# Product brief: expressive humanoid face head

## Who needs it, and why
Robotics laboratories study how people respond to a lifelike face. They need a desktop bust with soft skin that looks at people, speaks and shows feelings. A separate computer decides what it does.

## Volume
- 10 a year

## Appearance and size
- Adult proportions, with pupils 63 mm apart
- Seen from the front and sides; the back may be open
- At rest, within 280 mm wide, 320 mm deep and 510 mm high, without cables
- No more than 7 kg
- Carries a 0.15 kg wig, and doesn't tip in any pose

## Movement
- Neck: turn 40° each way, look up 40° and down 20°, lean 15° to each side
- Turn from one visitor to another, 80° away, within 1 s
- Eyes: 25° to each side, 15° up and down; lids close within 0.15 s
- Each eye returns a picture of what it looks at
- Mouth: lips close, and open at least 15 mm
- Brows rise at least 7 mm and mouth corners at least 9 mm, within 0.25 s
- Surprise, anger, disgust, joy, sadness and speech must be readable; left and right sides of the face move separately

## Connections
- Rated 230 V, 200 W; detachable mains lead for an IEC C14 inlet
- Commands: RS-232 on a 9-pin D-sub, new positions every 40 ms
- Pictures: USB type B

## Safety and service
- Indoor use, within reach of visitors; exposed metal of the base is earthed
- One switch stops all movement
- Without power, the head comes to rest without damage
- Any failed drive of the face or eyes can be changed with the skin left on
- The bust lifts off its base for service

# The design

## From feelings to 34 movements

The listed feelings need 25 pulls on the skin: six at the brows, one at the mid forehead, four for squinting, two beside the nose and twelve round the mouth. The neck adds three movements, the jaw one, the eyes three and the lids two. That makes 34 servos.

The neck carries the largest load. I allow 2.2 kg (21.6 N) for the head with its wig, centred 45 mm ahead of the gimbal and 130 mm above it. Both positions are estimates, to be measured.

## Where the drives go

| Choice | Taken | Rejected, and why |
|---|---|---|
| Moving the skin | Cords in tubes, from servos in the head | Rods: the chin drops about 17 mm as the jaw opens, which would swamp the lower lip's 6 mm pull. Servos in the base: 25 tubes of 2 mm fill 44% of the neck's 15 mm bore before any power wire |
| Nod and lean | Two servos share both | One servo each: looking up 40° needs 1.4 N m, and one servo stalls at 1.5 |
| Skin | Porous rubber | Solid rubber at 0.15 MPa: a 10 × 3.5 mm strip asks 5.3 N, nearly all of the 5.4 N that a cord delivers |
| Bones and frames | Printed nylon | Moulded: tools for a skull with 20 slots don't suit ten a year |

The plinth holds the supply and the turn servo. Its front slopes, so the front feet stand 100 mm ahead of the neck while the top stays short. At 25° down the head's centre is 45 cos 25° + 130 sin 25° = 96 mm ahead, still behind the front feet's centres. With a 20° lean and some turn as well it reaches 103 mm, and the weight of the steel base plate then keeps the bust from tipping.

## A neck that two servos hold

A hollow shaft turns in two 20 × 32 × 7 bearings, 27 mm apart between centres. A cross gimbal stands above it. Push rods from two 2.8 N m servos reach balls 14 mm behind the nod axis and 28 mm from the lean axis; the horns are 20 mm.

| Movement | Needed | Available |
|---|---|---|
| Look up 40° | 21.6 N × 49 mm + 0.3 from the spring = 1.4 N m | 3.0 stalled, about 1.6 continuous |
| Look up 45° | 1.5 N m | 2.8 stalled, about 1.5 continuous |
| Lean 20° | 21.6 N × 44 mm = 1.0 N m | 7.8 stalled, 4.2 continuous when upright |
| Turn 45° | 1.1 N m from the skin, estimated | 1.8 continuous |

The lever shortens as the head looks up, so that end governs. A spring behind the gimbal carries the forward weight: 23 N × 42 mm = 0.97 N m when level. Rubber pads on the cross take the end stops for nod and lean.

## Moving skin without tearing it

The rubber pulls with under 0.09 MPa at twice its length, so a 10 × 3.5 mm strip asks 3.2 N. An 11.5 mm horn gives 12 N continuously. I expect about 45% to survive the tube and its ends, or 5.4 N.

Each cord ends in a flanged slider that runs in a slot of the skull or jaw. A socket in the skin is bonded to its peg. Cords only pull, so every anchor starts at one end of its slot and the skin returns it. The mouth's slit ends in 1.1 mm radii in thickened skin.

A brass clamp on each horn lets the cord be set from the open back.

## Eyes, lids and jaw

Both eyeballs ride on a frame that pitches about their centres; each yaws on its own pin. A 6.5 mm camera sits behind each pupil. Servo horns and levers are both 9 mm, so 0.11 s for 60° gives about 540°/s.

The jaw swings from 4° shut to 18° open on two 4 mm pins. Through its linkage the servo gives 1.3 N m continuously at the jaw, against an estimated 1 N m of skin pull.

## Making ten a year

| Pieces | Material | Process, and what it asks |
|---|---|---|
| Plinth hood and sides, back panel | Aluminium 5052-H32 | Laser-cut; hood bent and welded to flat sides |
| Deck, head plate, shelves | Aluminium 5052-H32 | Laser-cut from one 3 mm gauge; board tabs bent |
| Base plate | Mild steel S235 | Laser-cut, zinc plated |
| Shaft, housing, posts | Aluminium 6061-T6 | Turned |
| Yokes, cross, crank | Aluminium 6061-T6 | Milled; bearing seats in line |
| Spring pin, eye pivot | Stainless steel 303 | Turned from ground rod |
| Cord clamps | Brass C360 | Turned, cross-drilled |
| Eye links | Stainless steel 304 | Laser-cut, reamed |
| Skull, jaw, bulkhead, frames, lids, anchors, shoulder shell | PA12 | Powder printed; pivot and dowel holes reamed |
| Eyeballs, irises, teeth | Resin | Printed, for a fine visible surface |
| Skins | Rubber | Moulded; the face's inside narrows forward, so it draws off its core |
| Stop pads, mouth liner | Rubber | Laser-cut sheet |
| Controller boards | FR4 | Etched and assembled |
| Balance spring | Spring steel | Coiled |

Servos, bearings, ball-ended rods, cord ferrules, cameras, connectors and the 5 V, 40 A supply are bought.

## Wires through a moving neck

The boards sit at the back of the head, so 33 servo leads stay there. Four power wires, the turn servo's lead, the serial line and the USB cable go up the shaft. The cameras' power runs outside the neck in a slack loop, which is visible from behind.

All servos stalled, with logic and cameras, take 30.8 A, or 154 W at 5 V. Sending 34 positions of two bytes 25 times a second takes 34 × 2 × 25 × 10 bits = 17 kbit/s, which suits RS-232.

## Building it, and getting back in

1. Wire the base plate. Press up the neck post, with each bearing ring backed, and screw it on.
2. Lower the plinth over it, then fit the back panel, shoulders and gimbal.
3. Build the head on its plate: bulkhead, neck frame, eye unit and upper shelves.
4. Fit the skull and jaw, leading the cords through the bulkhead, then slide in the mouth shelf.
5. Clamp the cords, fit the boards, mount the head and run every axis.
6. Draw on the skins of face and nape, and bond them.

For service, the boards unscrew and the shelves come out at the back. With the panel off and the plugs of neck and cameras pulled, four lower post screws free the bust; its earth lead is undone last.

## Check against the brief

| Target | Verdict |
|---|---|
| 10 a year | Met: of the pieces we make, only the three skins need moulds |
| Pupils 63 mm apart | Met |
| 280 × 320 × 510 mm | Met: 245 × about 277 × 457, from nose to rear plug |
| 7 kg | To be tested: 6 kg estimated |
| Wig; no tipping | Met on the estimated centre of mass; push test to follow |
| Neck angles | Travel met: 45° each way, 45° up, 25° down, 20° aside. Holding 40° up is to be tested: 1.4 of 1.6 N m, and a lean of 15° at the same time uses up the rest |
| 80° within 1 s | Met unloaded: under 0.7 s even at the slowest, about 125°/s at one end; to be tested with skin |
| Eye angles, pictures | Met: 30° aside, 20° up and down; one camera each |
| Lids within 0.15 s | Time met unloaded: 45° / 540°/s = 0.08 s. The closed edges leave a line of about 0.3 mm, so closing is missed: the upper lids must turn 1° further |
| Mouth | To be tested in skin: the jaw's travel gives about 21 mm, and shuts the lips |
| Brows, mouth corners | Brows' travel met at the anchors: 8 mm. Mouth corners missed: their 11 mm slots climb at 55°, which gives 11 sin 55° = 9.0 mm of rise at most, less what the cheek's curve takes. These slots must be longer or steeper. At 86 mm/s unloaded, 11 mm takes 0.13 s; to be tested with skin |
| Readable feelings, separate sides | Separate sides met for the skin, missed for the lids, which move in pairs; readability to be tested with viewers. Each lid must have a servo of its own, two more in all; room for them in the eye unit has to be worked out |
| 230 V, 200 W | To be tested: the supply must be at least 77% efficient at 154 W, and 80% at 159 W with the two added lid servos |
| Mains, RS-232, USB, 40 ms | Connectors met; timing to be tested |
| Earthed metal | Met: hood, panel, base plate and deck have earth points |
| Indoors, within visitors' reach | Not shown: the jaw stalls at 2.4 N m, about 40 N at the front teeth. A safe limit for its current, and guards for the horns at the open back, have to be worked out |
| One stop switch | Met for driven movement: it cuts all 34 servos. The limp head can still sink from a deep pose; it needs a brake, or the buyer must be asked whether that counts |
| Rest without power | To be tested: no brakes; the head sinks on to rubber pads |
| Drives changed with skin on | Missed: 22 of 25 face servos comply. Three forehead and brow servos, the jaw's and the five for eyes and lids need skin peeled back. All of these and the two added lid servos must get mounts that draw out at the back, as the shelves do; their way past the bulkhead, which may cost it stiffness, and the undoing of links and jaw rod from behind have to be worked out. The jaw's must also move, since the neck frame and the nape's skin close the way behind it; its new place is still to be found, as the mouth's servos leave too little height for it just above the head plate |
| Bust lifts off | Met |

Long poses looking fully up should be avoided until the neck servos' heat there is measured; if they run too hot, stronger ones must go in. The skin at the mouth's corners is the likeliest to tear: I estimate it reaches 1.9 times its length with the jaw open and both cords pulled. The stretch at which it tears, new and after many cycles, must be known before release.

I haven't yet put the separate lid servos, the lids' extra degree, the new mouth-corner slots, the jaw's safe current limit, the guards for the horns or the rear-drawn mounts into the model that follows. All hold up its release, since the brief asks for what they bring.

design.py (build123d, millimetres) builds the pieces and their assembly, and ends with product, the parts list, where each made piece names the folder of its shop programs. Its other words: bodies: what moves as one, the first standing still; joins: how the copies of a body hold; joints: a tree, each at 0 in the pose drawn; stops: copies that meet at the end of a range; loops: pins that close a linkage; couples: gears, screws, belts and cables; springs: their two ends; cables: drawn only; order: each copy with the way it comes from, and how far; show: about six seconds of the product at work; slings: cloth or cord fast to two bodies; yearly: how many are made in a year; spec: the ratings, loads, sizes and flows of such a product; drives: what moves each axis; tools: tool points with their payload. Part 1 of 4:

FILE: design.py
"""An android bust whose rubber face is worked by 34 servos."""

import math
from bisect import bisect
from functools import cache
from itertools import pairwise

from build123d import *


# The bust looks toward -Y, and its neck turns about Z. Left and right are the robot's own: its left is +X.
PUPILS = Vector(0, -126, 347)  # origin of the head's frame
HEAD = Location(PUPILS)
X, Y, Z = Vector(1, 0, 0), Vector(0, 1, 0), Vector(0, 0, 1)
SIDES = (1, -1)
LOW = (Align.CENTER, Align.CENTER, Align.MIN)
HIGH = (Align.CENTER, Align.CENTER, Align.MAX)
CLEAR = {2: 2.4, 3: 3.4, 4: 4.5, 5: 5.5}  # clearance holes
COARSE = {3: 3.8, 4: 5}  # the same, where a welded or a large printed piece strays
PILOT = {1.8: 1.5, 2.2: 1.7, 2.9: 2.3}  # for tapping screws in nylon
TIGHT, CLOSE, LOOSE = 0.03, 0.03, 0.1  # a reamed hole under its pressed pin; over one that turns or locates; a printed one over what is bonded into it

# ---------------------------------------------------------------- Plinth and neck post
PLINTH_W, PLINTH_H, PLINTH_T = 245, 120, 1.9
PLINTH_BACK, PLINTH_BROW, PLINTH_TOE = 108, -74, -118  # y of the back, and of the front's top and foot
PLINTH_LIFT = 2  # above the desk
PLINTH_BEND = 2
WELL, WELL_CORNER = (212, -45, 83), 2  # opening for the shoulders: width, front, back
RAIL, RAIL_Y = (15, 6), (-90, 88)  # inside each side
FOOT_D, FOOT_H = 16, 4
FEET = [(s * 107, y) for s in SIDES for y in (-100, 92)]
BASE_T, BASE_HALF, BASE_Y = 3.04, 120, (-113, 105)
BASE_TOP = FOOT_H + BASE_T
RAIL_X = PLINTH_W / 2 - PLINTH_T - RAIL[0] / 2
CASE_SCREWS = [(s * RAIL_X, y) for s in SIDES for y in (-72, 70)]
SUPPLY, SUPPLY_Y, SUPPLY_HOLES = (194, 55, 26), 74, [(s * 92, v * 21) for s in SIDES for v in SIDES]
MAINS_BLOCK, BLOCK_X, COVER_T = (12, 30, 14), SUPPLY[0] / 2 - 15, 0.9  # the supply's terminal blocks; wall of the cover on the mains one
GRIP = 0.06  # a push-on cover or plug is so much tighter than its seat
PANEL_Z, PANEL, WINDOW, PANEL_SCREW_PITCH = 74, (208, 76), (184, 60), (196, 52)  # the back panel and the opening under it
PANEL_FACE, PANEL_DEPTH, CLINCH_HOLE = PLINTH_BACK + PLINTH_T, 24, 4.2
PANEL_SCREWS = [(s * PANEL_SCREW_PITCH[0] / 2, PANEL_Z + v * PANEL_SCREW_PITCH[1] / 2) for s in SIDES for v in SIDES]
EARTH_AT, HOOD_EARTH_AT, PANEL_EARTH_AT = (-70, 20), (-111, 96), (-44, 96)  # x, y on the base plate; x, z on the back
DECK_EARTH_AT = (-62, -16)  # x, y of the deck's earth stud, and of the screw on the base plate that its lead runs to
BASE_EARTHS = [EARTH_AT, DECK_EARTH_AT]
INLET_AT, INLET_CUT = (-72, PANEL_Z), (27.5, 47.5)  # x, z on the panel; fused IEC 60320 C14 inlet
STOP_AT, STOP_CUT = (74, PANEL_Z), (22.2, 30.2)
FUSES_AT, FUSE_CUT, FUSE_DEPTH = [(40, 88), (40, 60), (14, 60)], 12.7, 42  # holders for 6.3 x 32 cartridge fuses
SERIAL_AT, SERIAL_CUT, SERIAL_PITCH = (-20, 60), (19.5, 11.2), 25  # DE-9 panel cut-out
USB_AT, USB_CUT = (-20, 88), (14.7, 19.3)  # keystone cut-out
JACK_AT, JACK_CUT = (14, 88), 8.2
HARNESS_Y, HARNESS, HARNESS_PITCH, HARNESS_LUG = 28, (40, 16, 20), 48, 3  # the socket on the base plate that the neck's cables plug into
HARNESS_SCREWS = [(s * HARNESS_PITCH / 2, HARNESS_Y) for s in SIDES]
BACK_VENTS, BACK_VENT_GRID = (4.5, 7), ((18, 22), 19, 3)  # diameter and pitch; middle, columns and rows: clear of the mains end
BASE_VENTS = (-75, 13, 10, 30, 4)  # y, count, pitch, length, width
POST_D, POST_L, POST_TAP = 12, 108.5, 14
POSTS = [(s * 45, v * 34) for s in SIDES for v in SIDES]
DECK_T, DECK_SLIT = 3.04, 0.8  # the deck stands in the well, and leaves no slit that a wire could fall through
DECK_Z = BASE_TOP + POST_L
DECK_TOP = DECK_Z + DECK_T
SHELL_FOOT_D, SHELL_WELL_D = 11, 7.2
SHELL_NECK = (84, 24, 9)
SHELL_SCREWS = [(s * 78, y) for s in SIDES for y in (-27, 62)]

# ---------------------------------------------------------------- Neck
TURN_BEARING = (20, 32, 7)  # 6804
RACE_SPACER_D, RACE_SPACER_L, RACE_BORE = 31.8, 20, 29
HOUSING_D, HOUSING_FLANGE, HOUSING_LIP = 39, (58, 5), 2
HOUSING_SEAT = 2 * TURN_BEARING[2] + RACE_SPACER_L
TURN_STOPS, STOP_SPACER = [(s * 23.3, -5.3) for s in SIDES], (8, 12)  # two of the housing's screws carry spacers, which the crank meets
HOUSING_SCREWS = [(s * 12, 21) for s in SIDES] + TURN_STOPS
SHAFT_BORE, SHAFT_WAIST, SHAFT_FLANGE, SHAFT_PILOT = 15, 23, (36, 6), (18, 2)
SHAFT_FLAT = 9.3  # from the axis, for the crank's set screw
CRANK_D, CRANK_T, CRANK_R, CRANK_TIP = 32, 12, 24, 5
GIMBAL = Vector(0, 0, 207)
GIMBAL_BEARING, GIMBAL_SEAT = (5, 10, 4), 9.99  # MF105, flanged
CROSS_W, CROSS_T, CROSS_BORE, CROSS_CORNER = 35.6, 14, 16, 9
YOKE_GAP, YOKE_EAR, YOKE_BASE, YOKE_HALF, YOKE_NOSE = 36, 5, 5, 12, 8
NECK_YOKE_DEPTH, HEAD_YOKE_DEPTH = 31, 25.5
PAD_T, PAD_INSET, PAD_BORE = 3, 0.4, 20  # a rubber pad on each face of the cross takes every stop
NOD_STOP, TILT_STOP = 7, 3  # spacers under the yokes' screws, whose heads meet the pads at 25 degrees forward and 20 aside
YOKE_W = YOKE_GAP + 2 * YOKE_EAR
YOKE_SCREWS = [(s * 12, v * 8) for s in SIDES for v in SIDES]
ROD_ARM, SPRING_AT, YOKE_TAIL = 14, (43, -15), 4.5  # from the gimbal: y of the rods' balls; y, z of the spring's pin; the ear's radius round them
YOKE_RELIEF = (37, 7.5, 18)  # y, z and radius of the hollow in each ear, where the head yoke passes when it looks up
YOKE_SILL, YOKE_CORNER = 17, 8  # y where the neck yoke's floor ends, before it runs thin; radius from there into the ears
NECK_HORN_ANGLE = 4  # below level: the horns then stay 20 degrees short of dead centre in every corner of nod and tilt
SHAFT_TOP = GIMBAL.Z - NECK_YOKE_DEPTH
SPRING_D, SPRING_WIRE, SPRING_COILS, SPRING_FREE, SPRING_TOP_Y = 9, 1.1, 60, 80, 36  # its free length is inside the hooks; its top hook, from the gimbal
HOOK_HOLE, HOOK_WEB = 3, 2.5  # the top hook passes this hole in the head plate's tail, and hangs on the web behind it
SPRING_PIN, SPRING_PIN_L, HOOK_GROOVE = 5, 45, (3.4, 1.6)  # the groove in its middle: diameter and width
BACK_STOP_AT, BACK_STOP = (0, -17.8), (SPRING_PIN, 10)  # y, z and size of two pins in the neck yoke's ears, which meet the pad at 45 degrees back
BALL_D, BALL_RISE, BALL_H = 6, 5, 8  # ball end: its centre and its top above the face that it is screwed to

# Standard servo, 40 x 20 x 38 with holes 48 x 10; origin on the output, under the lugs
BIG_BODY, BIG_W, BIG_Z, BIG_LUG, BIG_HORN = (-10, 30.5), 20, (-27, 11), 2.5, (15, 18)
BIG_HOLES = [(x, y) for x in (-13.75, 34.25) for y in (-5, 5)]
JAW_HORN_R, NECK_HORN_R = 14, 20  # the two holes of its horn
TURN_SERVO_X = 60
CRANK_Z = DECK_Z - BIG_HORN[1]

# Micro servo, 23 x 12 x 26.5 with holes 28 apart; the same origin
MICRO_BODY, MICRO_W, MICRO_Z, MICRO_LUG, MICRO_HORN = (-6, 17), 12, (-19.5, 7), 2.2, (11, 13)
MICRO_HOLES, LUG_SCREW = (-8.5, 19.5), (1.8, 6)  # the screw for a nylon seat is thin, and leaves a wall to the window
CORD_ARM, LINK_ARM, HORN_START = 11.5, 9, 36  # a horn at rest stands at least so many degrees from its tube's plug, clear of the lug's screw
CLAMP, CLAMP_SPIGOT, CLAMP_BORE, HORN_HOLE = (5.5, 3.6), (2.56, 2.8), 0.9, 2.5  # the cord's clamp on each horn: diameter and length of body and spigot
CLAMP_MOUTH, CLAMP_LEAD_IN, CLAMP_SCREW, CLAMP_DEPTHS = 1.9, 0.3, (2, 3), (0.3, 0.9, 1.5)  # past the cord's bore: the screw's tip, its thread, its drilled hole
CORD_LEVEL = MICRO_HORN[1] - CLAMP_SPIGOT[1] - 0.25  # above the lugs, where a cord leaves its clamp
WINDOW_PLAY, LEAD_PLAY, LEAD_RISE = 0.5, 1.3, 3  # a window is longer than its case by the lead, which leaves the tail so far above the floor

# ---------------------------------------------------------------- Inside the head, in the head's frame
NECK_AT = GIMBAL - PUPILS
PLATE_Z, PLATE_T, PLATE_HALF, PLATE_Y = -44, 3.04, 52, (72, 154.5)
LEAD_HOLES, LEAD_HOLE_D, GROMMET = [(s * 35, 114) for s in SIDES], 10, (8, 13, 1.2)  # bore, across its lips, their thickness
PLATE_TOP = PLATE_Z + PLATE_T
PLATE_SCREWS = [(s * 20, y) for s in SIDES for y in (100, 128)]
SKULL_SCREWS = [(s * 47.5, y) for s in SIDES for y in (86, 100)]
LEDGE_T = 5
FRAME_FRONT, FRAME_WALL, FRAME_FLOOR, FRAME_ROOF, FRAME_SEAT, FRAME_WAY = 95, 4, 7, 8, 9, 9  # y; thicknesses; width of the cables' way
NECK_SERVO = (14, 121, -68)  # output, at the lugs
JAW_SERVO = (17.5, 76, -58)
JAW_PIVOT, JAW_LUG = (62, -35), (45, -62)  # y, z
JAW_ARM = (45.5, 50)  # x of its faces
JAW_HORN_ANGLE = 18  # ahead of straight down
SKULL_LEDGE, SKULL_SETBACK = ((43, 70), (80, 106)), 3  # x and y of the ledge under the head plate; from the skin's rear edge
SKULL_FOOT = [(34, -74), (37, -58), (46, PLATE_Z - LEDGE_T)]  # y, z of its lower edge
CHIN_BACK = [(54, -95), (36, -130)]  # y, z of the jaw's rear edge
JAW_RANGE = (-4, 18)  # the jaw is drawn a little open: at -4 the lower lip has risen 4.4, and the lips are shut
JAW_STOP = ((28, 46), (11, 19), 0.2)  # pads on the chin, with the jaw shut: x, y, and their gap to the skull's edge
TIE_Y, TIE_Z, TIE_HALF, SADDLE_Z = (140.4, 142.9), (-95, -76.2), 3.6, -90.2  # inside of the tie round the neck's cables; top of its saddle
JAW_ROOT, JAW_PIN, JAW_BUSH = (48, -80.5), 4, 6  # y, z where the arms meet the chin
JAW_FILLET, JAW_TOE = (35, -73, 6), (36, -80.5, 1)  # y, z and radius of the round between each arm's front and the chin, and of its end inside the chin
GUM_SEAT_Y = 22
BITE_Z = (-61.5, -78.5)  # where skull and jaw end at the mouth
TEETH_SCREWS = [(s * 8, 17) for s in SIDES]
TEETH_ARCH = (2.5, 23, 26)  # front, half width, depth
TEETH_BACK, LINER = 30, (40, 13.5, 1)
TEETH = [(8.4, 10), (6.6, 29), (7, 46), (6.4, 62), (6.4, 78)]  # width and bearing, from the middle
BULKHEAD_Y = (74, 80)
BULKHEAD_RIM = [(50, PLATE_TOP), (54, -20), (56, -6), (61.5, 1), (61.5, 22), (58, 30), (58, 48), (50, 62), (36, 82), (28, 93), (24, 95.5), (10, 99)]  # x, z
BULKHEAD_WINDOWS = [(27, 17, 40, 42), (-27, 17, 40, 42), (0, 68, 44, 20)]  # x, z, width, height; the lower two lie between the mouth shelf's lips and the cheek shelf's ledges
FRONT_SEAT, FRONT_LEAD_HOLE = (56, 38, 6), (35, 9)  # width, depth, thickness; z, diameter: a servo's keyed plug passes it
FRONT_POST = 9  # width of the posts on the seat's edge, which hold the plugs of the front cords' tubes
DOWEL, DOWEL_OUT, DOWEL_HOLE = (3, 10), 4, 6  # pressed into the bulkhead, they locate the eye bracket and the skull
BRACKET_DOWELS = [(0, z) for z in (23, -23)]  # x, z
SKULL_LUG, LUG_X, LUG_DOWEL_Z, LUG_SCREW_Z = (53.5, 10, 9), 57.5, 7, 16  # inner face, depth, and height above and below the middle
SKULL_DOWELS, SKULL_LUG_SCREWS = ([(s * LUG_X, z) for s in SIDES] for z in (LUG_DOWEL_Z, LUG_SCREW_Z))
BULKHEAD_FEET = [(s * x, sum(BULKHEAD_Y) / 2) for x in (4, 34) for s in SIDES]
SHELF_T, SHELF_HALF = PLATE_T, 58
SHELF_LEDGE, SHELF_SCREW_Y, LEDGE_W = 9, 85, 6.4
SHELF_LIP, LIP_ROOT, LIP_PLAY = 4, (10, 7), 0.3  # the mouth shelf is a drawer: its front edge lies under two lips (reach; width and height at the wall), and two screws at the open back hold it
DRAWER_LIFT = 18  # its clamps then pass over the spacers and tabs
MOUTH_SHELF_Z, CHEEK_SHELF_Z, BROW_SHELF_Z, FRONT_SEAT_Z = -15, 46, 84, 53  # undersides of the shelves; top of the seat
MOUTH_ROWS, CHEEK_ROW, BROW_ROW, FRONT_ROW = (97, 130), 108, 108, 48  # y of the outputs
LEDGE_X = {"mouth": 18, "cheek": 36, "brow": 24}
LOW_SPACERS, KNEE_SCREWS, KNEE_DEPTH = [(s * 18, 150.5) for s in SIDES], [(s * 54.5, 119) for s in SIDES], 18  # two knees of the bulkhead carry the cheek shelf
MODULE_X, MODULE_T, MODULE_FOOT, MODULE_SCREWS = -62, 4, 5, [(-54.5, 134), (-54.5, 150)]
VIDEO_ADAPTER, VIDEO_PLUG, VIDEO_PLUG_Z = (26, 9, 16), (7, 4, 3.4, 8), 10  # the plug: length outside and inside its socket, thickness, width; it passes the neck's bores with its cable on
MODULE_BLADE = [(190, 0), (181, 6), (181, 45), (158, 45), (150, 6)]  # y, z
TAB_X, TAB_W, TAB_PAST = 30, 10, 5  # tabs that carry the boards
BOARD, BOARD_HOLES, BOARD_GAP = (108, 50, 1.6), 36, 5  # holes this far apart in height
UPPER_BOARD, LOWER_BOARD = (132, 50), (166, -3)  # y of the front face, z of the middle
HEADER_AT, HEADER_PITCH, CHANNELS = (0, 6), 2.54, 18  # on the board
PLUG_PITCH, PLUG_L, HEADER_H = 2 * HEADER_PITCH, 14, 2.5
POWER_AT, POWER_PITCH, TERMINAL = (0, -20), 6.35, (12.7, 12.5, 21.5)
DATA_AT = [(s * 11, -19) for s in SIDES]  # in, and on to the next board
DATA_HEADER, DATA_WALL, DATA_KEY = (4.5, 7.9, 6), 0.5, 3  # JST PH with 3 poles, which mates with no servo plug or header; width of its keyway
DATA_PITCH, DATA_PIN, DATA_ROW = 2, 0.5, 0.55  # its row of pins stands so far off the middle, toward the keyway
DATA_PLUG, DATA_MATED, DATA_PLAY = (4.5, 7.8, 6.85), 8, 0.1  # JST PHR-3; its top above the board; its play in the shroud
DATA_FLOOR = DATA_MATED - DATA_PLUG[2]
EYE_PIN, EYE_SLOT, EYE_PLATE = 3, 10, 3
PIVOT_HALF, PIVOT_GROOVE = 16.4, (2.3, 14.6, 0.7)  # for clips DIN 6799 2.3: diameter, from the middle, width
NOSE_T, NOSE_END, RIB = 6, 33, (10, 24.5)  # the bracket's nose: thickness, y of its end; its ribs: width, z where they begin
BRACKET_OUTLINE = [(34, 28), (30, 22), (10.6, 2), (15.4, -2), (31, 13), (36, 11), (36, -9), (32, -12), (32, -27), (BULKHEAD_Y[0], -27), (BULKHEAD_Y[0], 28)]  # y, z
HUB_D, TONGUE_D, TONGUE_W, YAW_PIN, LINK_PIN = 6.4, 5.6, 4.4, 2, 2.5
FRAME_BAR_Y, FRAME_BRACE = (28.5, 32), (25.5, 33.5)  # the brace deepens the bar: to this x, to this y
YAW_SEAT = (17, 23, 5)  # width, reach behind the output, thickness
EYE_HOLLOW = [(-10.5, -3.4), (4, -3.4), (15, 8), (15, 15), (-15, 15), (-15, 1.8), (-12.2, -2)]  # x, y from the ball's centre
EYE_LINK, YAW_LINK, LINK_T, LINK_W = 36, 30, 1.21, 5
LINK_SCREW, LEVER_BOSS = ((2, 4), (2.5, 1.6), (4, 1)), 4.6  # thread, shoulder and head; what it screws into
LID_R, LID_SLACK = (14.4, 15.4), 0.5  # a lid is this much wider than a ball each way, for the end float of bars and frame
IRIS_D, PUPIL_D, CAMERA_W = 11.6, 4, 6.5  # the camera is square
EYE_DRIVES = {  # the servo's bearing from the pivot (0 behind, 90 above), the side that it faces, the lever's bearing
    "eye pitch": (0, 1, 70),
    "upper lids": (30, -1, 100),
    "lower lids": (-30, 1, -105),
}
LIDS = {  # the shell's edges, in degrees above the gaze; x of the bar's hubs
    "upper lids": ((13, 62), (3.2, 7)),
    "lower lids": ((-49, -19), (7.2, 11.3)),
}
LID_BAR_R, LID_BAR_ANGLE = (4.5, 7.5), 30
LID_TAB, LID_PEG = (1, 9.8), (8, 1.5, 1.4)  # the lid's tab on the bar: x where it begins, outer radius; its peg: x, diameter, length
YAW_SEAT_Z = 10.3
KEY, ANCHOR_PLAY = (6.2, 4), 0.15  # the key that runs in the slot; play all round it
ANCHOR_D, ANCHOR_T, STEM_D, CORD_DEPTH = 8, 1.2, 3.6, 2  # the cord pulls on the key, close under the pad, so that the anchor doesn't cock
STUD = (4.2, 1.5)  # a peg on each anchor and on the chin, and the socket in the skin that sits on it
KNOT_SEAT, CORD_HOLE = (2.2, 2.8), 1  # in each anchor: diameter, and depth under the pad's face
CHIN_STUDS = [(s * 7, -111) for s in SIDES]  # x, z
# A cord only pulls, and the skin draws its anchor back: the skin is cast, and drawn, with every anchor at the start of its slot.
# The controller takes the middle of the forehead's travel for its neutral, and so moves it 5 up and 5 down.
# The anchors lie so far apart that the skin between any two stays within twice its length; across the mouth's corner it reaches 1.9 times.
SKIN_POINTS = {  # x, z on the face; the pull as seen from the front (0 outward, 90 up); travel; shelf, row and x of the servo; the clamp screw's aim (0 to the rear, 90 outward)
    "forehead": (0, 37, 90, (0, 10), "front", 0, 0, -10),
    "brow knit": (21, 16, 182, (0, 8), "front", 0, 18, -27),
    "inner brow": (26, 35, 90, (0, 8), "brow", 0, 15, 0),
    "outer brow": (46, 25, 90, (0, 8), "brow", 0, 33, 0),
    "sneer": (19, -38, 90, (0, 6), "cheek", 0, 9, 0),
    "inner squint": (29, -25, 115, (0, 5), "cheek", 0, 27, 8),
    "outer squint": (47, -22, 60, (0, 5), "cheek", 0, 45, 0),
    "mid upper lip": (0, -54.5, 90, (0, 6), "mouth", 0, -9, -12),
    "upper lip": (12, -54.5, 90, (0, 6), "mouth", 0, 27, 15),
    "smile": (30, -54, 55, (0, 11), "mouth", 0, 45, -6),
    "mid lower lip": (0, -88, 270, (0, 6), "mouth", 0, 9, -12),
    "lower lip": (13, -88, 270, (0, 6), "mouth", 1, 9, -22),
    "stretch": (41, -67, -10, (0, 8), "mouth", 1, 45, 0),
    "frown": (25, -92, 270, (0, 8), "mouth", 1, 27, 10),
}
SLIDER_FLANGE, SLOT_WALL = (7.6, 1.5), 3.6  # diameter and thickness; it runs this far under the skin
FERRULE, FERRULE_FLANGE, FERRULE_BEND, TUBE_SEAT = (4, 6), (5, 1), 1.5, 3  # at the face's end of every tube: body, flange, radius of the mouth, depth of the crimp
PLUG_NOSE, PLUG_COLLAR, PLUG_SEAT = (3, 2), 5.4, (4.2, 6.4)  # the plug at its other end: tip and length of the taper, collar; bore and mouth of its seat
EYELET_D, EYELET_COVER = 6.4, 1.3  # the post that holds a ferrule in skull or jaw; the least depth of its mouth under the skin
TUBE_D, CORD_D, WIRE_D, POWER_D, TWIST = 2, 0.5, 1.1, 3.2, 22

# ---------------------------------------------------------------- The sculpt, in the head's frame
SKIN = 3.5
SHELL = 3  # wall of skull, jaw and shoulder shell
BED = 0.3  # between the face and its bones, which it slides on
CROWN = (25, 85)  # the skull rounds off from this height, over this much
CHIN = (-86, 36)  # and the jaw from this height down
HEAD_ROWS = [  # z, front, widest at y, back, half width, fullness of the front
    (-125, 0, 50, 110, 32, 2.0),
    (-105, 0, 56, 115, 42, 2.05),
    (-86, 1, 63, 125, 54, 2.1),
    (-68, -4, 69, 140, 63, 2.2),
    (-48, -7.5, 74, 160, 68, 2.3),
    (-25, -7, 79, 178, 71, 2.4),
    (0, -7, 84, 186, 72, 2.35),
    (25, -12, 88, 190, 74, 2.15),
    (60, -10, 88, 190, 75, 2.0),
    (115, -6, 86, 190, 74, 2.0),
]
NECK_ROWS = [  # z, front, back, half width
    (-200, 94, 196, 55),
    (-168, 84, 189, 55),
    (-145, 73, 183, 55),
    (-122, 59, 178, 56),
    (-95, 50, 176, 57),
    (-65, 49, 180, 58),
    (-35, 50, 188, 59),
    (0, 55, 176, 55),
]
SHOULDER_HALF = 102
SHOULDER_RIDGE = 160  # y of the ridge
SHOULDER_BACK = 207
SHOULDER_ROWS = [  # x, height of the ridge above the plinth, front, fullness of the chest
    (0, 82, 70, 1.8),
    (50, 78, 73, 1.9),
    (80, 68, 77, 2.0),
    (102, 64, 81, 2.0),
    (130, 63, 88, 2.0),
]
JAW_BLEND, NECK_BLEND, SHOULDER_EDGE = 12, 16, 8
SEAM_Y, SEAM_Z, SEAM_SLOPE = 128, -161, 0.2  # the seam's plane rises toward the nape
THROAT_CREASE = (0.8, 2.5)  # depth and half width of the furrow that the seam lies in
COLLARBONE = [(0, -188, 0), (8, -186, 0.6), (20, -183, 2.4), (45, -177, 2.2), (75, -171, 1.4), (100, -169, 0)]  # x, z, height
COLLARBONE_HALF = 6.5
EYE_X, EYE_Y, EYE_R = 31.5, 13, 14
SOCKET_PLAY = 0.4  # between the lids and the skin
LID_BULGE = 17  # radius of the skin over the eyeball
LID_FOLDS = [(10.2, -1 / 42, 0.9), (-10.5, 1 / 48, 0.45)]  # creases over and under the eye: z, bow, depth
MOUTH_Z, MOUTH_HALF, MOUTH_GAP = -69.5, 27, 4
MOUTH_CORNER, CORNER_RISE = 1.1, 1.3  # radius of the round that ends the slit against tearing; its height above MOUTH_Z
NOSE_ROWS = [  # z, height above the face, half width
    (-52, 0, 5),
    (-48.5, 2.5, 5),
    (-45.5, 8.5, 7),
    (-41.5, 17, 9.5),
    (-35.5, 21.5, 11),
    (-29, 20, 11),
    (-18, 13, 9.5),
    (-6, 6, 8.5),
    (3, 2.5, 9),
    (16, 0, 10),
]
NOSE_WING = (10, -38.5, 7.5, 7, 10)  # x, z, half width, half height, height
BONES = [  # swellings and hollows that the skull has too: x, z, half width, half height, height
    (26, 2.5, 18, 11, -6),  # eye socket
    (34, 18, 22, 8, 3),  # brow ridge
    (42, -24, 18, 16, 2.5),  # cheekbone
    (0, -103, 19, 11, 3),  # chin
]
CORE = [  # those of the skull and the skin's inside alone
    (0, -30, 10, 13, 12),  # the nose's bone
    (0, -56, 8, 9, -1.4),  # under the philtrum, the fold of the lip and the brows, so that every socket has 1.7 of skin or more over it
    (0, -87, 20, 8, -1.2),
    (22, 14, 12, 8, -0.6),
    (27, -68, 7, 7, -2.8),  # a pad round the mouth's corner
]
FLESH = [  # and those of the skin alone
    (5, -65, 11, 4.5, 2.3),  # upper lip
    (0, -56, 3, 6, -1),  # philtrum
    (6, -76, 11, 5, 4.2),  # lower lip
    (0, -86, 14, 4.5, -1.2),  # fold under the lip
    (28, -68, 4.5, 4.5, -1.6),  # corner of the mouth
    (33, -46, 12, 15, 2.2),  # cheek
    (20, -39, 3.5, 8, -1),  # fold beside the nose
]
EAR_AT = (70, 85, -24)
EAR_FLARE, EAR_LEAN = 16, 8  # out from the head at the back; in at the lobe
EAR_RIM = [(-5, 27), (6, 28.5), (15, 21), (18, 8), (16, -5), (10, -17), (3, -26), (-6, -29.5), (-12, -24), (-14, -13), (-15, 0), (-13, 16)]  # y, z round from the top
EAR_INSIDE = [(-4, 21.5), (5, 23), (11, 17), (13.5, 7), (12, -4), (7, -13), (1, -17), (-5, -17), (-9, -15), (-9, -9), (-9, 1), (-9, 13)]
EAR_BOWL = [(-3, 8), (1, 11), (5, 9), (7, 4), (6, -3), (3, -8), (-1, -10), (-6, -12), (-9, -11), (-7, -6), (-8, -1), (-7, 4)]
EAR_HEIGHTS = [6, 6.5, 6.5, 6.5, 6.5, 6.5, 6.5, 6, 4.5, 4, 3, 4.5]  # of the rim above the ear's plane
BROW_LINE = [(11, 14.8, 2), (15, 15.8, 3.3), (22, 17.2, 3.3), (32, 18.6, 3), (42, 18, 2.8), (49, 14.8, 2.4), (53, 11, 1.1)]  # x, z, half height
LASH_LINE, LASH_ROOT = [(-8, 3.9, 2), (-4, 5.9, 3.5), (1, 6.7, 4.5), (6, 6, 5), (9, 4.7, 5), (12, 2.3, 4)], 0.7  # x from the pupil, z, length; height of the strip
REAR_EDGE = [(-200, 144), (-155, 134), (-120, 122), (-80, 115), (-40, 112), (-10, 108), (12, 101), (60, 88), (125, 74)]  # z, y where the face's skin ends
NAPE_EDGE = [(100, -8), (122, -30), (145, -46), (230, -54)]  # y, z of the collar's top
CORE_DRAFT = 0.015


def read(rows, at):
    """A table's row at any value of its first column, on a smooth curve through the rows."""
    k = min(max(bisect(rows, (at,)) - 1, 0), len(rows) - 2)
    before, a, b, after = rows[max(k - 1, 0)], rows[k], rows[k + 1], rows[min(k + 2, len(rows) - 1)]
    step = b[0] - a[0]
    t = min(max((at - a[0]) / step, 0), 1)
    ease, lead, lag = t * t * (3 - 2 * t), t * (1 - t) ** 2 * step / (b[0] - before[0]), t * t * (t - 1) * step / (after[0] - a[0])
    return [q + (r - q) * ease + (r - p) * lead + (s - q) * lag for p, q, r, s in zip(before[1:], a[1:], b[1:], after[1:])]


def blend(a, b, radius):
    """The lesser of two distances, rounded where they meet."""
    return min(a, b) - max(1 - abs(a - b) / (2 * radius), 0) ** 3 * radius / 3


def frontness(y):
    """1 on the chest and throat, fading to 0 at the sides of the neck."""
    return math.sin(min(max((SEAM_Y + 12 - y) / 45, 0), 1) * math.pi / 2) ** 2


def beyond_bust(x, y, z):
    """About how far a point lies outside the blended head, neck and shoulders."""
    x = abs(x)
    front, middle, back, half, full = read(HEAD_ROWS, z)
    across = math.hypot(x / half, (y - middle) / (back - middle)) if y > middle else ((x / half) ** full + ((middle - y) / (middle - front)) ** full) ** (1 / full)
    ends = max(z - CROWN[0], 0) / CROWN[1] + (max(CHIN[0] - z, 0) / CHIN[1]) ** 2.4
    head = (math.hypot(across, ends) - 1) * half / (1 + 2 * max(CHIN[0] - z, 0) ** 2 / CHIN[1] ** 2)
    front, back, half = read(NECK_ROWS, z)
    neck = (math.hypot(x / half, (2 * y - front - back) / (back - front), max(z, 0) / 40) - 1) * half
    high, front, full = read(SHOULDER_ROWS, x)
    deep = (y - SHOULDER_RIDGE) / (SHOULDER_BACK - SHOULDER_RIDGE) if y > SHOULDER_RIDGE else (SHOULDER_RIDGE - y) / (SHOULDER_RIDGE - front)
    shoulders = ((deep**full + (max(z + PUPILS.Z - PLINTH_H, 0) / high) ** full) ** (1 / full) - 1) * high
    level, high = read(COLLARBONE, x)
    collarbone = high * math.exp(-(((z - level) / COLLARBONE_HALF) ** 2)) * frontness(y)
    return -blend(collarbone - blend(blend(head, neck, JAW_BLEND), shoulders, NECK_BLEND), SHOULDER_HALF - x, SHOULDER_EDGE)


def under_skin(x, y, z, depth):
    """Zero at that depth under the skin."""
    here = beyond_bust(x, y, z)
    if not depth:
        return here + THROAT_CREASE[0] * frontness(y) * math.exp(-abs(z - SEAM_Z - SEAM_SLOPE * (y - SEAM_Y)) / THROAT_CREASE[1])
    return here + depth * math.hypot(beyond_bust(abs(x) + 1, y, z) - here, beyond_bust(x, y + 1, z) - here, beyond_bust(x, y, z + 1) - here)


def under_face(x, y, z, depth):
    """The same, but never wider ahead of the rear edge than at it: the cheeks are thick, and the skin draws off forward."""
    edge = read(REAR_EDGE, z)[0]
    here = under_skin(x, y, z, depth)
    return max(here, under_skin(x, edge, z, depth) + CORE_DRAFT * (edge - y)) if depth and y < edge else here


def swell(x, z, spots):
    return sum(h * math.exp(-(((side * x - u) / w) ** 2) - ((z - v) / t) ** 2) for u, v, w, t, h in spots for side in ((1, -1) if u else (1,)))


def featured(x, y, z, depth):
    """A point of the plain head, moved forward by the features of the face."""
    if y > 60 or z < -125:
        return x, y, z
    share = 1 if y < 30 else math.cos((y - 30) * math.pi / 60) ** 2
    high, half = read(NOSE_ROWS, z)
    y -= share * swell(x, z, BONES)
    if depth:
        return x, y - share * swell(x, z, CORE), z
    u, v, w, t, h = NOSE_WING
    ridge = max(high, 0) * math.exp(-((x / half) ** 2) * 0.55 - (x / half) ** 4 * 0.25)
    wing = h * math.exp(-((((x - u) / w) ** 2 + ((z - v) / t) ** 2) ** 1.35))
    parting = swell(x, z, [(8, MOUTH_Z, 12, 2.2, -2)])
    y -= share * ((ridge**3 + wing**3) ** (1 / 3) + swell(x, z, FLESH) + parting)
    off = math.hypot((x - EYE_X + 1) * 0.9, z * 0.9) / LID_BULGE
    folds = sum(swell(x, z - bow * (x - EYE_X) ** 2, [(EYE_X, level, 14, 1.7, deep)]) for level, bow, deep in LID_FOLDS)
    return x, blend(y, EYE_Y - LID_BULGE * (1 - off**2 / 2 - off**4 / 6), 4.5) + folds, z


@cache
def on_face(x, z, depth=0):
    """The point of the face at x, z and that depth."""
    front, back = -30, 70
    for _ in range(24):
        y = (front + back) / 2
        front, back = (y, back) if under_face(x, y, z, depth) > 0 else (front, y)
    return Vector(x, featured(abs(x), y, z, depth)[1], z)


def face_normal(x, z, depth=0):
    return (on_face(x + 2, z, depth) - on_face(x - 2, z, depth)).cross(on_face(x, z + 2, depth) - on_face(x, z - 2, depth)).normalized()


def shoulder_spot(x, y):
    """The point on top of the shoulders at x, y."""
    low, high = PLINTH_H - PUPILS.Z, -120
    for _ in range(20):
        z = (low + high) / 2
        low, high = (low, z) if beyond_bust(x, y, z) > 0 else (z, high)
    return Vector(x, y, z)


def shoulder_normal(x, y):
    return (shoulder_spot(x + 2, y) - shoulder_spot(x - 2, y)).cross(shoulder_spot(x, y + 2) - shoulder_spot(x, y - 2)).normalized()


def ring(field, y, z, slope, droop, bearings, depth):
    """Points round the bust, seen from (0, y, z). The section rises to the rear by slope, and droops in front, under the chin."""
    half, reach = [], 70
    for bearing in bearings:
        u, v = math.sin(bearing), -math.cos(bearing)
        w = slope * v - droop * ((1 - v) / 2) ** 3
        outside = lambda r: field(r * u, y + r * v, z + r * w, depth)
        near, far = reach, reach
        while near > 0 and outside(near) > 0:
            near, far = near - 2, near
        while outside(far) <= 0:
            near, far = far, far + 2
        for _ in range(2):
            a, b = outside(near), outside(far)
            reach = near + (far - near) * a / (a - b or 1)
            near, far = (near, reach) if outside(reach) > 0 else (reach, far + 1e-6)
        half.append(featured(reach * u, y + reach * v, z + reach * w, depth))
    return half[::-1] + [(-x, y, z) for x, y, z in half[1:-1]]


FACE_STATIONS = [  # row, y and z of its centre, slope, droop
    (0, SEAM_Y, SEAM_Z, SEAM_SLOPE, 0),
    (8, 114, -128, 0.15, 0.1),
    (16, 96, -98, 0.05, 0.38),
    (26, 84, -82, 0, 0.3),
    (36, 78, -72, 0, 0.08),
    (48, 76, -60, 0, 0),
    (70, 76, -32, 0, 0),
    (78, 76, -16, 0, 0),
    (94, 78, 12, 0, 0),
    (102, 80, 40, 0, 0),
    (110, 84, 84, 0, 0),
    (116, 86, 102, 0, 0),
    (120, 86, 109.5, 0, 0),
]


def head_rings(depth, every=1, count=52):
    """Sections from the seam to the crown, close together where the face has detail."""
    bearings = [math.pi * (0.32 * t + 0.68 * t**4) for t in (k / count for k in range(count + 1))]
    rows = [read(FACE_STATIONS, k) for k in range(0, FACE_STATIONS[-1][0] + 1, every)]
    return [ring(under_face, y, z - depth * (max(z - CROWN[0], 0) / CROWN[1]) ** 2, slope, droop, bearings, depth) for y, z, slope, droop in rows]


def shoulder_rings(depth, rows=28, count=56):
    """Sections from the plinth's top to the seam."""
    bearings = [math.pi * t + 0.22 * math.sin(2 * math.pi * t) for t in (k / count for k in range(count + 1))]
    foot = PLINTH_H - PUPILS.Z
    rises = [1 - 0.6 * (1 - k / rows) ** 2 - 0.4 * (1 - k / rows) for k in range(rows + 1)]
    return [ring(under_skin, SEAM_Y, foot + (SEAM_Z - foot) * t, SEAM_SLOPE * t, 0, bearings, depth) for t in rises]


def ear_rings():
    """Loops of the left ear, from its root over the rim to the floor of the bowl."""
    def loop(outer, inner, share, heights):
        return [(h, y + (v - y) * share, z + (w - z) * share) for (y, z), (v, w), h in zip(outer, inner, heights)]

    level = lambda h: [h] * len(EAR_RIM)
    rim = lambda h: [r + h for r in EAR_HEIGHTS]
    canal = [(-4 + (y + 1) / 4, -4 + z / 4) for y, z in EAR_BOWL]
    root = [(y - 0.35 * max(y + 6, 0), z * 0.85) for y, z in EAR_RIM]
    furrow = [r - d for r, d in zip(EAR_HEIGHTS, (3.5, 4, 4, 3.5, 3, 1.5, 0.3, 0.2, 0.3, -0.3, 0, 2.5))]
    fold = [2, 4, 5, 5.5, 5.5, 6, 6, 4.5, 3, 4.5, 3, 1.5]
    loops = [
        loop(root, root, 0, level(-12)),
        loop(root, root, 0, level(-6)),
        loop(root, EAR_RIM, 0.4, rim(-7)),
        loop(root, EAR_RIM, 0.95, rim(-4)),
        loop(EAR_RIM, EAR_INSIDE, 0.08, rim(-1.3)),
        loop(EAR_RIM, EAR_INSIDE, 0.45, rim(0)),
        loop(EAR_RIM, EAR_INSIDE, 0.85, [(3 * r + f) / 4 for r, f in zip(EAR_HEIGHTS, furrow)]),
        loop(EAR_INSIDE, EAR_BOWL, 0.12, furrow),
        loop(EAR_INSIDE, EAR_BOWL, 0.45, [(a + b) / 2 for a, b in zip(furrow, fold)]),
        loop(EAR_INSIDE, EAR_BOWL, 0.85, fold),
        loop(EAR_BOWL, canal, 0.12, [f / 2 - 0.5 for f in fold]),
        loop(EAR_BOWL, canal, 0.5, level(-1)),
        loop(EAR_BOWL, canal, 1, level(-1.6)),
    ]
    place = Location(EAR_AT) * Rot(0, EAR_LEAN, -EAR_FLARE) * Pos(3, 0, 0)
    return [[tuple((place * Pos(p)).position) for p in points] for points in loops]


def lofted(rings):
    """A smooth solid through closed loops of points."""
    return Solid.make_loft([Wire([Edge.make_spline(points, periodic=True, parameters=list(range(len(points) + 1)))]) for points in rings])


@cache
def head_form(depth):
    """Head and neck, at that depth under the skin."""
    return lofted(head_rings(depth, every=3, count=30) if depth else head_rings(0))


@cache
def shoulder_form(depth):
    return lofted(shoulder_rings(depth, 14, 32) if depth else shoulder_rings(0))


def both(shape):
    """A left-hand feature and its mirror image."""
    return [shape, shape.mirror(Plane.YZ)]


def block(xs, ys, zs):
    """A box between two values of x, of y and of z."""
    return Solid.make_box(*(max(v) - min(v) for v in (xs, ys, zs)), Plane((min(xs), min(ys), min(zs))))


def rod(d, start, end):
    start, end = Vector(start), Vector(end)
    return Solid.make_cylinder(d / 2, (end - start).length, Plane(start, z_dir=end - start))


def across(curve, corners, half=120):
    """A prism along X; its side view is a curve closed by straight lines."""
    with BuildPart() as prism:
        with BuildSketch(Plane.YZ):
            with BuildLine():
                if curve:
                    Spline(curve)
                Polyline(*curve[-1:], *corners, (curve or corners)[0])
            make_face()
        extrude(amount=half, both=True)
    return prism.part


def behind_face(ahead=0):
    """All that lies behind the rear edge of the face's skin."""
    return across([(y - ahead, z) for z, y in REAR_EDGE], [(240, REAR_EDGE[-1][0]), (240, REAR_EDGE[0][0])])


def above_nape():
    return across(NAPE_EDGE, [(NAPE_EDGE[-1][0], 130), (60, 130), (60, NAPE_EDGE[0][1])])


def eye_opening():
    """The left eye's almond."""
    with BuildPart() as eye:
        with BuildSketch(Plane.XZ.offset(-EYE_Y)):
            with BuildLine():
                inner, outer = (EYE_X - 12.5, -1.5), (EYE_X + 13.5, 0)
                Spline(inner, (EYE_X - 7, 4.3), (EYE_X + 1, 6.4), (EYE_X + 9, 4.3), outer)
                Spline(inner, (EYE_X - 6, -3.9), (EYE_X + 2, -5), (EYE_X + 9, -3.4), outer)
            make_face()
        extrude(amount=30)
    return eye.part


def eye_socket(play):
    """The room round the left eye's lids."""
    with BuildPart() as socket:
        with BuildSketch():
            with Locations((EYE_X, EYE_Y)):
                SlotCenterToCenter(2 * LID_SLACK, 2 * (LID_R[1] + play))
                Rectangle(40, 20, align=(Align.CENTER, Align.MIN), mode=Mode.INTERSECT)
        revolve(axis=Axis((0, EYE_Y, 0), X))
    return socket.part.solid()


def mouth_opening():
    end = MOUTH_HALF - MOUTH_CORNER
    left, right = ([(s * end, CORNER_RISE + v * MOUTH_CORNER) for v in SIDES] for s in SIDES)
    upper = [right[0], (-14, 1.1), (-5, 1.3), (0, 1), (5, 1.3), (14, 1.1), left[0]]
    lower = [right[1], (-14, -1.9), (0, 1 - MOUTH_GAP), (14, -1.9), left[1]]
    with BuildPart() as mouth:
        with BuildSketch(Plane((0, 24, MOUTH_Z), x_dir=X, z_dir=-Y)):
            with BuildLine():
                Spline(upper, tangents=(X, X))
                Spline(lower, tangents=(X, X))
                for s, (top, bottom) in zip(SIDES, (left, right)):
                    ThreePointArc(top, (s * MOUTH_HALF, CORNER_RISE), bottom)
            make_face()
        extrude(amount=50)
    return mouth.part


@cache
def face_master():
    """The sculpted head, solid, with ears and nostrils."""
    nostril = Pos(7.5, -16, -45) * Rot(0, 0, 35) * scale(Sphere(1), (2.6, 5, 4))
    return head_form(0).fuse(*both(lofted(ear_rings()))).cut(*both(nostril))


def stud_seats():
    """Where the skin is fast to what moves it: on the 25 anchors and on the chin."""
    return [p.anchor for p in POINTS] + CHIN_SEATS


def skin_sockets():
    return [rod(STUD[0], (0, 0, -1.5), (0, 0, STUD[1])).moved(seat) for seat in stud_seats()]


def make_face_skin():
    """Each socket inside is bonded to its peg. Patches of stretch mesh are cast in over the sockets and round the mouth's corners; they aren't drawn"""
    master, hollows = face_master(), [head_form(SKIN), behind_face(), mouth_opening(), *both(eye_opening() + eye_socket(SOCKET_PLAY))]
    sockets = skin_sockets()
    with BuildPart() as skin:
        add(master)
        add(hollows, mode=Mode.SUBTRACT)
        add(sockets, mode=Mode.SUBTRACT)
    return skin.part


def make_nape_skin():
    """The collar that closes the neck. It is bonded on below the ears, so that each skin leaves a rigid mould"""
    outside, rear, hollows = head_form(0), behind_face(), [head_form(SKIN), above_nape()]
    with BuildPart() as skin:
        add(outside)
        add(rear, mode=Mode.INTERSECT)
        add(hollows, mode=Mode.SUBTRACT)
    return skin.part


def make_shoulder_skin():
    outside, inside = shoulder_form(0), shoulder_form(SKIN)
    with BuildPart() as skin:
        add(outside)
        add(inside, mode=Mode.SUBTRACT)
    return skin.part


@cache
def make_left_eyebrow():
    """Hair on a lace backing, lying on the skin."""
    sections = []
    for x in range(BROW_LINE[0][0], BROW_LINE[-1][0] + 1, 2):
        z, half = read(BROW_LINE, x)
        low, middle, high = (on_face(x, z + k * half) for k in (-1, 0, 1))
        crest = middle + Y * (0.3 + half / 4) / face_normal(x, z).Y
        sections.append(Wire([Edge.make_spline([low, middle, high]), Edge.make_spline([high, crest, low])]))
    return Part([Solid.make_loft(sections)])


def make_right_eyebrow():
    return mirror(make_left_eyebrow(), Plane.YZ)


@cache
def make_left_lashes():
    """A strip along the rim of the upper lid; its hairs are drawn as one fringe"""
    sections = []
    for x in range(LASH_LINE[0][0], LASH_LINE[-1][0] + 1, 2):
        z, length = read(LASH_LINE, x)
        low, high = (on_face(EYE_X + x, z + v) for v in (0, LASH_ROOT))
        middle, tip = low + Vector(0, -0.6, -0.05) * length, low + Vector(0, -1, 0.2) * length
        sections.append(Wire([Edge.make_spline([low, middle, tip]), Edge.make_spline([tip, middle + Z * LASH_ROOT / 2, high]), Edge.make_line(high, low)]))
    return Part([Solid.make_loft(sections)])


def make_right_lashes():
    return mirror(make_left_lashes(), Plane.YZ)


def make_shoulder_shell():
    """Carries the shoulder skin; four feet reach down to the deck, each with a well for its screw"""
    outside, inside = shoulder_form(SKIN), shoulder_form(SKIN + SHELL)
    floor, rim = DECK_TOP - PUPILS.Z, PLINTH_H - PUPILS.Z
    spots = [(x, y - PUPILS.Y) for x, y in SHELL_SCREWS]
    webs = [block((x - 6, x + 6), (y, y + math.copysign(30, y - SEAM_Y)), (rim - 1, rim + 5)) for x, y in spots]
    half, *drops = SHELL_NECK
    rim_line = [(y, SEAM_Z + (y - SEAM_Y) * SEAM_SLOPE - drop) for y, drop in zip((60, 220), drops)]
    neck = across([], [*rim_line, (220, 0), (60, 0)], half)
    with BuildPart() as shell:
        add(outside)
        add([inside.cut(*webs), neck], mode=Mode.SUBTRACT)
        with Locations([(x, y, floor) for x, y in spots]):
            Cylinder(SHELL_FOOT_D / 2, rim + 5 - floor, align=LOW)
            Cylinder(COARSE[3] / 2, 20, align=LOW, mode=Mode.SUBTRACT)
        with Locations([(x, y, floor + LEDGE_T) for x, y in spots]):
            Cylinder(SHELL_WELL_D / 2, 90, align=LOW, mode=Mode.SUBTRACT)
    return shell.part

# ---------------------------------------------------------------- Where the servos and the skin's anchors sit, in the head's frame
def frame(origin, x_dir, z_dir):
    return Location(Plane(Vector(origin), x_dir=Vector(x_dir), z_dir=Vector(z_dir)))


def facing(origin, z_dir):
    return Location(Plane(Vector(origin), z_dir=Vector(z_dir)))


def at(place, x, y, z):
    return (place * Pos(x, y, z)).position


def axis_of(place):
    return place.z_axis.direction


def bearing(angle):
    """A direction in the side view: 0 to the rear, 90 up."""
    return Vector(0, math.cos(math.radians(angle)), math.sin(math.radians(angle)))


class Servo:
    """Its output stands at origin along axis; the case lies toward tail, the horn points along arm."""

    def __init__(self, name, origin, axis, tail, arm):
        self.name, self.origin, self.axis = name, Vector(origin), axis
        self.case, self.horn = frame(origin, tail, axis), frame(origin, arm, axis)


def guide_hole(shelf, row, servo_x, way):
    """The mouth of the plug through which a servo's cord enters its tube."""
    x = abs(servo_x)
    if shelf == "front":
        return Vector(way * (x + CORD_ARM - 1.5), BULKHEAD_Y[0] - FRONT_SEAT[1], FRONT_SEAT_Z + round(CORD_LEVEL))
    hole_x, z = {"mouth": ((8, 5)[row] + 0.8 * x, (-29.5, -36.5)[row]), "cheek": (27.5 + 0.39 * x, 63 - x / 9), "brow": (x - CORD_ARM + x / 18, 98 - x / 5)}[shelf]
    return Vector(math.copysign(round(hole_x), servo_x), BULKHEAD_Y[1], round(2 * z) / 2)


class SkinPoint(Servo):
    """A servo, and the anchor in the skin that its cord pulls."""

    def __init__(self, kind, side):
        x, z, pull, self.travel, self.shelf, self.row, servo_x, aim = SKIN_POINTS[kind]
        self.kind, self.side, self.bone = kind, side, "jaw" if z < BITE_Z[1] else "head"
        origin, axis, tail = {
            "mouth": ((side * servo_x, MOUTH_ROWS[self.row], MOUTH_SHELF_Z), -Z, Y),
            "cheek": ((side * servo_x, CHEEK_ROW, CHEEK_SHELF_Z + SHELF_T), Z, -Y),
            "brow": ((side * servo_x, BROW_ROW, BROW_SHELF_Z + SHELF_T), Z, -Y),
            "front": ((side * servo_x, FRONT_ROW, FRONT_SEAT_Z), Z, Y),
        }[self.shelf]
        self.way = math.copysign(1, origin[0]) * (-1 if self.shelf == "brow" else 1)  # the side that the horn points to
        self.guide = guide_hole(self.shelf, self.row, origin[0], self.way)
        to_guide = self.guide - Vector(origin) - axis * CORD_LEVEL
        level, rise = Vector(to_guide.X, to_guide.Y), to_guide.Z
        square = math.sqrt(to_guide.length**2 - CORD_ARM**2)  # of cord, when the horn is square to it: at half travel, if there is room
        free = max(square - sum(self.travel) / 2, (to_guide - level.normalized().rotate(Axis.Z, HORN_START) * CORD_ARM).length)
        swing = lambda s: self.way * math.degrees(math.acos((level.length**2 + CORD_ARM**2 + rise**2 - (free + s) ** 2) / (2 * level.length * CORD_ARM)))
        self.winding = axis.Z * (swing(self.travel[1]) - swing(self.travel[0])) / (self.travel[1] - self.travel[0])  # degrees of the horn for each mm of cord
        super().__init__(f"{kind} {'left' if side > 0 else 'right'}" if x else kind, origin, axis, tail, level.normalized().rotate(Axis.Z, swing(0)))
        self.clamp = frame(at(self.horn, CORD_ARM, 0, MICRO_HORN[1]), Y.rotate(Axis.Z, -math.copysign(1, origin[0]) * aim), axis)
        self.clamp_screw = self.clamp * facing((CLAMP_SCREW[1] - CLAMP_DEPTHS[0], 0, CLAMP[1] / 2), X)
        out = face_normal(side * x, z, SKIN)
        u, w = side * math.cos(math.radians(pull)), math.sin(math.radians(pull))
        self.pull = Vector(u, -(out.X * u + out.Z * w) / out.Y, w).normalized()
        self.anchor = frame(on_face(side * x, z, SKIN), self.pull, out)
        reach = self.travel[1] + (ANCHOR_D + EYELET_D) / 2 + 0.4
        above = at(self.anchor, reach, 0, 0)
        fall = (above - on_face(above.X, above.Z, SKIN)).dot(face_normal(above.X, above.Z, SKIN))  # the face curves away from the slot
        self.eyelet = self.anchor * Pos(reach, 0, -max(CORD_DEPTH + CORD_D / 2, fall + EYELET_COVER))


POINTS = [SkinPoint(kind, side) for kind, row in SKIN_POINTS.items() for side in (SIDES if row[0] else (1,))]
CHIN_SEATS = [facing(on_face(x, z, SKIN), face_normal(x, z, SKIN)) for x, z in CHIN_STUDS]
STRONG = [p for p in POINTS if p.kind in ("smile", "stretch")]
PLAIN = [p for p in POINTS if p not in STRONG]
EYE_AXIS = Vector(0, EYE_Y, 0)
EYE_SERVOS = [Servo(name, EYE_AXIS + bearing(where) * EYE_LINK + X * side * EYE_PLATE / 2, X * side, Y, bearing(lever)) for name, (where, side, lever) in EYE_DRIVES.items()]
YAW_SERVOS = [Servo(f"eye yaw {name}", (s * EYE_X, EYE_Y + YAW_LINK, YAW_SEAT_Z), -Z, Y, -X * s) for name, s in zip(("left", "right"), SIDES)]
NECK_SERVOS = [Servo(f"neck {name}", (s * NECK_SERVO[0], *NECK_SERVO[1:]), Y, -Z, (X * s).rotate(Axis.Y, s * NECK_HORN_ANGLE)) for name, s in zip(("left", "right"), SIDES)]
JAW = Servo("jaw", JAW_SERVO, X, -Y, bearing(-90 - JAW_HORN_ANGLE))
TURN = Servo("turn", Vector(TURN_SERVO_X, 0, DECK_Z) - PUPILS, -Z, X, -Y)
BIG_SERVOS = [TURN, *NECK_SERVOS, JAW]
LINKED = EYE_SERVOS + YAW_SERVOS
EYES = [Pos(s * EYE_X, EYE_Y, 0) * Rot(0, 90 - 90 * s, 0) for s in SIDES]
LINK_FACE = MICRO_HORN[1]
LINKS = [frame(at(s.horn, LINK_ARM, 0, LINK_FACE + 0.2), -bearing(EYE_DRIVES[s.name][0] if s in EYE_SERVOS else 0), s.axis) for s in LINKED]
PUSH_RODS = [  # the seats of each rod's two balls: on the horn, and on what it moves
    (TURN.horn * Pos(NECK_HORN_R, 0, BIG_HORN[1]), facing(Vector(0, -CRANK_R, CRANK_Z) - PUPILS, -Z)),
    *((s.horn * Pos(NECK_HORN_R, 0, BIG_HORN[1]), facing(NECK_AT + Vector(side * YOKE_W / 2, ROD_ARM, 0), X * side)) for s, side in zip(NECK_SERVOS, SIDES)),
    (JAW.horn * Pos(JAW_HORN_R, 0, BIG_HORN[1]), facing((JAW_ARM[0], *JAW_LUG), -X)),
]
ROD_ENDS = [[at(seat, 0, 0, BALL_RISE) for seat in seats] for seats in PUSH_RODS]
BOARDS = [frame((0, y, z), -X, Y) for y, z in (UPPER_BOARD, LOWER_BOARD)]
BOARD_SCREWS = [(s * TAB_X, v * BOARD_HOLES / 2) for s in SIDES for v in SIDES]


def micro_windows(servos, depth, hole):
    """The window and the two screw holes of each micro servo, down from its lugs."""
    half, play = MICRO_W / 2 + WINDOW_PLAY / 2, LEAD_PLAY / 2
    cuts = [block((MICRO_BODY[0] - play, MICRO_BODY[1] + play), (-half, half), (-depth, 1)), *(rod(hole, (x, 0, 1), (x, 0, -depth)) for x in MICRO_HOLES)]
    return [cut.moved(s.case) for s in servos for cut in cuts]


def big_windows(servos, depth, hole):
    half, play = BIG_W / 2 + WINDOW_PLAY / 2, WINDOW_PLAY / 2
    cuts = [block((BIG_BODY[0] - play, BIG_BODY[1] + play), (-half, half), (BIG_Z[0] - 1, 1)), *(rod(hole, (x, y, 1), (x, y, -depth)) for x, y in BIG_HOLES)]
    return [cut.moved(s.case) for s in servos for cut in cuts]


def on_shelf(name):
    return [p for p in POINTS if p.shelf == name]


# ---------------------------------------------------------------- Plinth
def plinth_outline(inset=0.0):
    """Side view, from the foot of the front over the top to the foot of the back."""
    lean = (PLINTH_BROW - PLINTH_TOE) / (PLINTH_H - PLINTH_LIFT)
    front = lambda z: PLINTH_TOE + lean * (z - PLINTH_LIFT) + inset * math.hypot(1, lean)
    top, foot = PLINTH_H - inset, PLINTH_LIFT
    return [(front(foot), foot), (front(top), top), (PLINTH_BACK - inset, top), (PLINTH_BACK - inset, foot)]


def make_plinth_hood():
    """Front, top and back in one sheet."""
    outer, inner = plinth_outline(), plinth_outline(PLINTH_T)
    square = (Vector(inner[0]) - Vector(outer[0])).dot((Vector(outer[1]) - Vector(outer[0])).normalized())
    toe = Vector(outer[0]) + (Vector(outer[1]) - Vector(outer[0])).normalized() * square
    with BuildPart() as hood:
        with BuildSketch(Plane.YZ):
            with BuildLine():
                FilletPolyline(toe, *outer[1:], radius=PLINTH_BEND + PLINTH_T)
                FilletPolyline(inner, radius=PLINTH_BEND)
                Line(toe, inner[0])
                Line(outer[-1], inner[-1])
            make_face()
        extrude(amount=PLINTH_W / 2, both=True)
        with BuildSketch(Plane.XY.offset(PLINTH_H)):
            with Locations((0, (WELL[1] + WELL[2]) / 2)):
                RectangleRounded(WELL[0], WELL[2] - WELL[1], WELL_CORNER)
        extrude(amount=-PLINTH_T, mode=Mode.SUBTRACT)
        with BuildSketch(Plane.XZ.offset(-PLINTH_BACK)):  # the back's openings
            with Locations((0, PANEL_Z)):
                RectangleRounded(*WINDOW, 3)
            with Locations(PANEL_SCREWS):
                Circle(CLINCH_HOLE / 2)
            with Locations(HOOD_EARTH_AT):
                Circle(CLEAR[4] / 2)
            (d, pitch), (middle, columns, rows) = BACK_VENTS, BACK_VENT_GRID
            with Locations(middle), GridLocations(pitch, pitch, columns, rows):
                Circle(d / 2)
        extrude(amount=PLINTH_T, mode=Mode.SUBTRACT)
    return hood.part


def make_back_panel():
    """Carries inlet, switch, fuses and sockets. It is wired outside the plinth, on leads with a loop to spare, and goes on last"""
    with BuildPart() as panel:
        with BuildSketch():
            with Locations((0, PANEL_Z)):
                RectangleRounded(*PANEL, 4)
            for spot, size in ((INLET_AT, INLET_CUT), (STOP_AT, STOP_CUT), (SERIAL_AT, SERIAL_CUT), (USB_AT, USB_CUT)):
                with Locations(spot):
                    Rectangle(*size, mode=Mode.SUBTRACT)
            with Locations(SERIAL_AT):
                SlotCenterToCenter(SERIAL_PITCH, CLEAR[3], mode=Mode.SUBTRACT)
            for spots, d in ((FUSES_AT, FUSE_CUT), ([JACK_AT], JACK_CUT), ([PANEL_EARTH_AT], CLEAR[4]), (PANEL_SCREWS, COARSE[3])):
                with Locations(spots):
                    Circle(d / 2, mode=Mode.SUBTRACT)
        extrude(amount=PLINTH_T)
    return panel.part


@cache
def make_plinth_side():
    """Welded into the hood and ground flush."""
    with BuildPart() as side:
        with BuildSketch() as panel:
            Polygon(plinth_outline(PLINTH_T)[::-1], align=None)
            fillet(panel.vertices().group_by(Axis.Y)[-1], PLINTH_BEND)
        extrude(amount=PLINTH_T)
    return side.part


@cache
def make_plinth_rail():
    """Welded inside each side, for the base plate's screws"""
    with BuildPart() as rail:
        add(block((-RAIL[0] / 2, RAIL[0] / 2), RAIL_Y, (0, RAIL[1])))
        with Locations([(0, y) for x, y in CASE_SCREWS if x > 0]):
            Hole(2)
    return rail.part


def make_base_plate():
    """Steel, for a low centre of gravity"""
    with BuildPart() as plate:
        with BuildSketch():
            with Locations((0, sum(BASE_Y) / 2)):
                RectangleRounded(2 * BASE_HALF, BASE_Y[1] - BASE_Y[0], 4)
            for spots, d in ((POSTS, CLEAR[5]), (CASE_SCREWS, COARSE[4]), (BASE_EARTHS, 4), ([(x, y + SUPPLY_Y) for x, y in SUPPLY_HOLES] + HARNESS_SCREWS, 3)):
                with Locations(spots):
                    Circle(d / 2, mode=Mode.SUBTRACT)
            y, count, pitch, length, width = BASE_VENTS
            with Locations((0, y)), GridLocations(pitch, 1, count, 1):
                SlotOverall(length, width, rotation=90, mode=Mode.SUBTRACT)
        extrude(amount=BASE_T)
    return plate.part


@cache
def make_post():
    with BuildPart() as post:
        Cylinder(POST_D / 2, POST_L, align=LOW)
        chamfer(post.edges().filter_by(GeomType.CIRCLE), 0.5)
        with Locations(Pos(0, 0, POST_L), Rot(180, 0, 0)):
            Hole(2.5, POST_TAP)
            Hole(2.1, POST_TAP + 4)
    return post.part
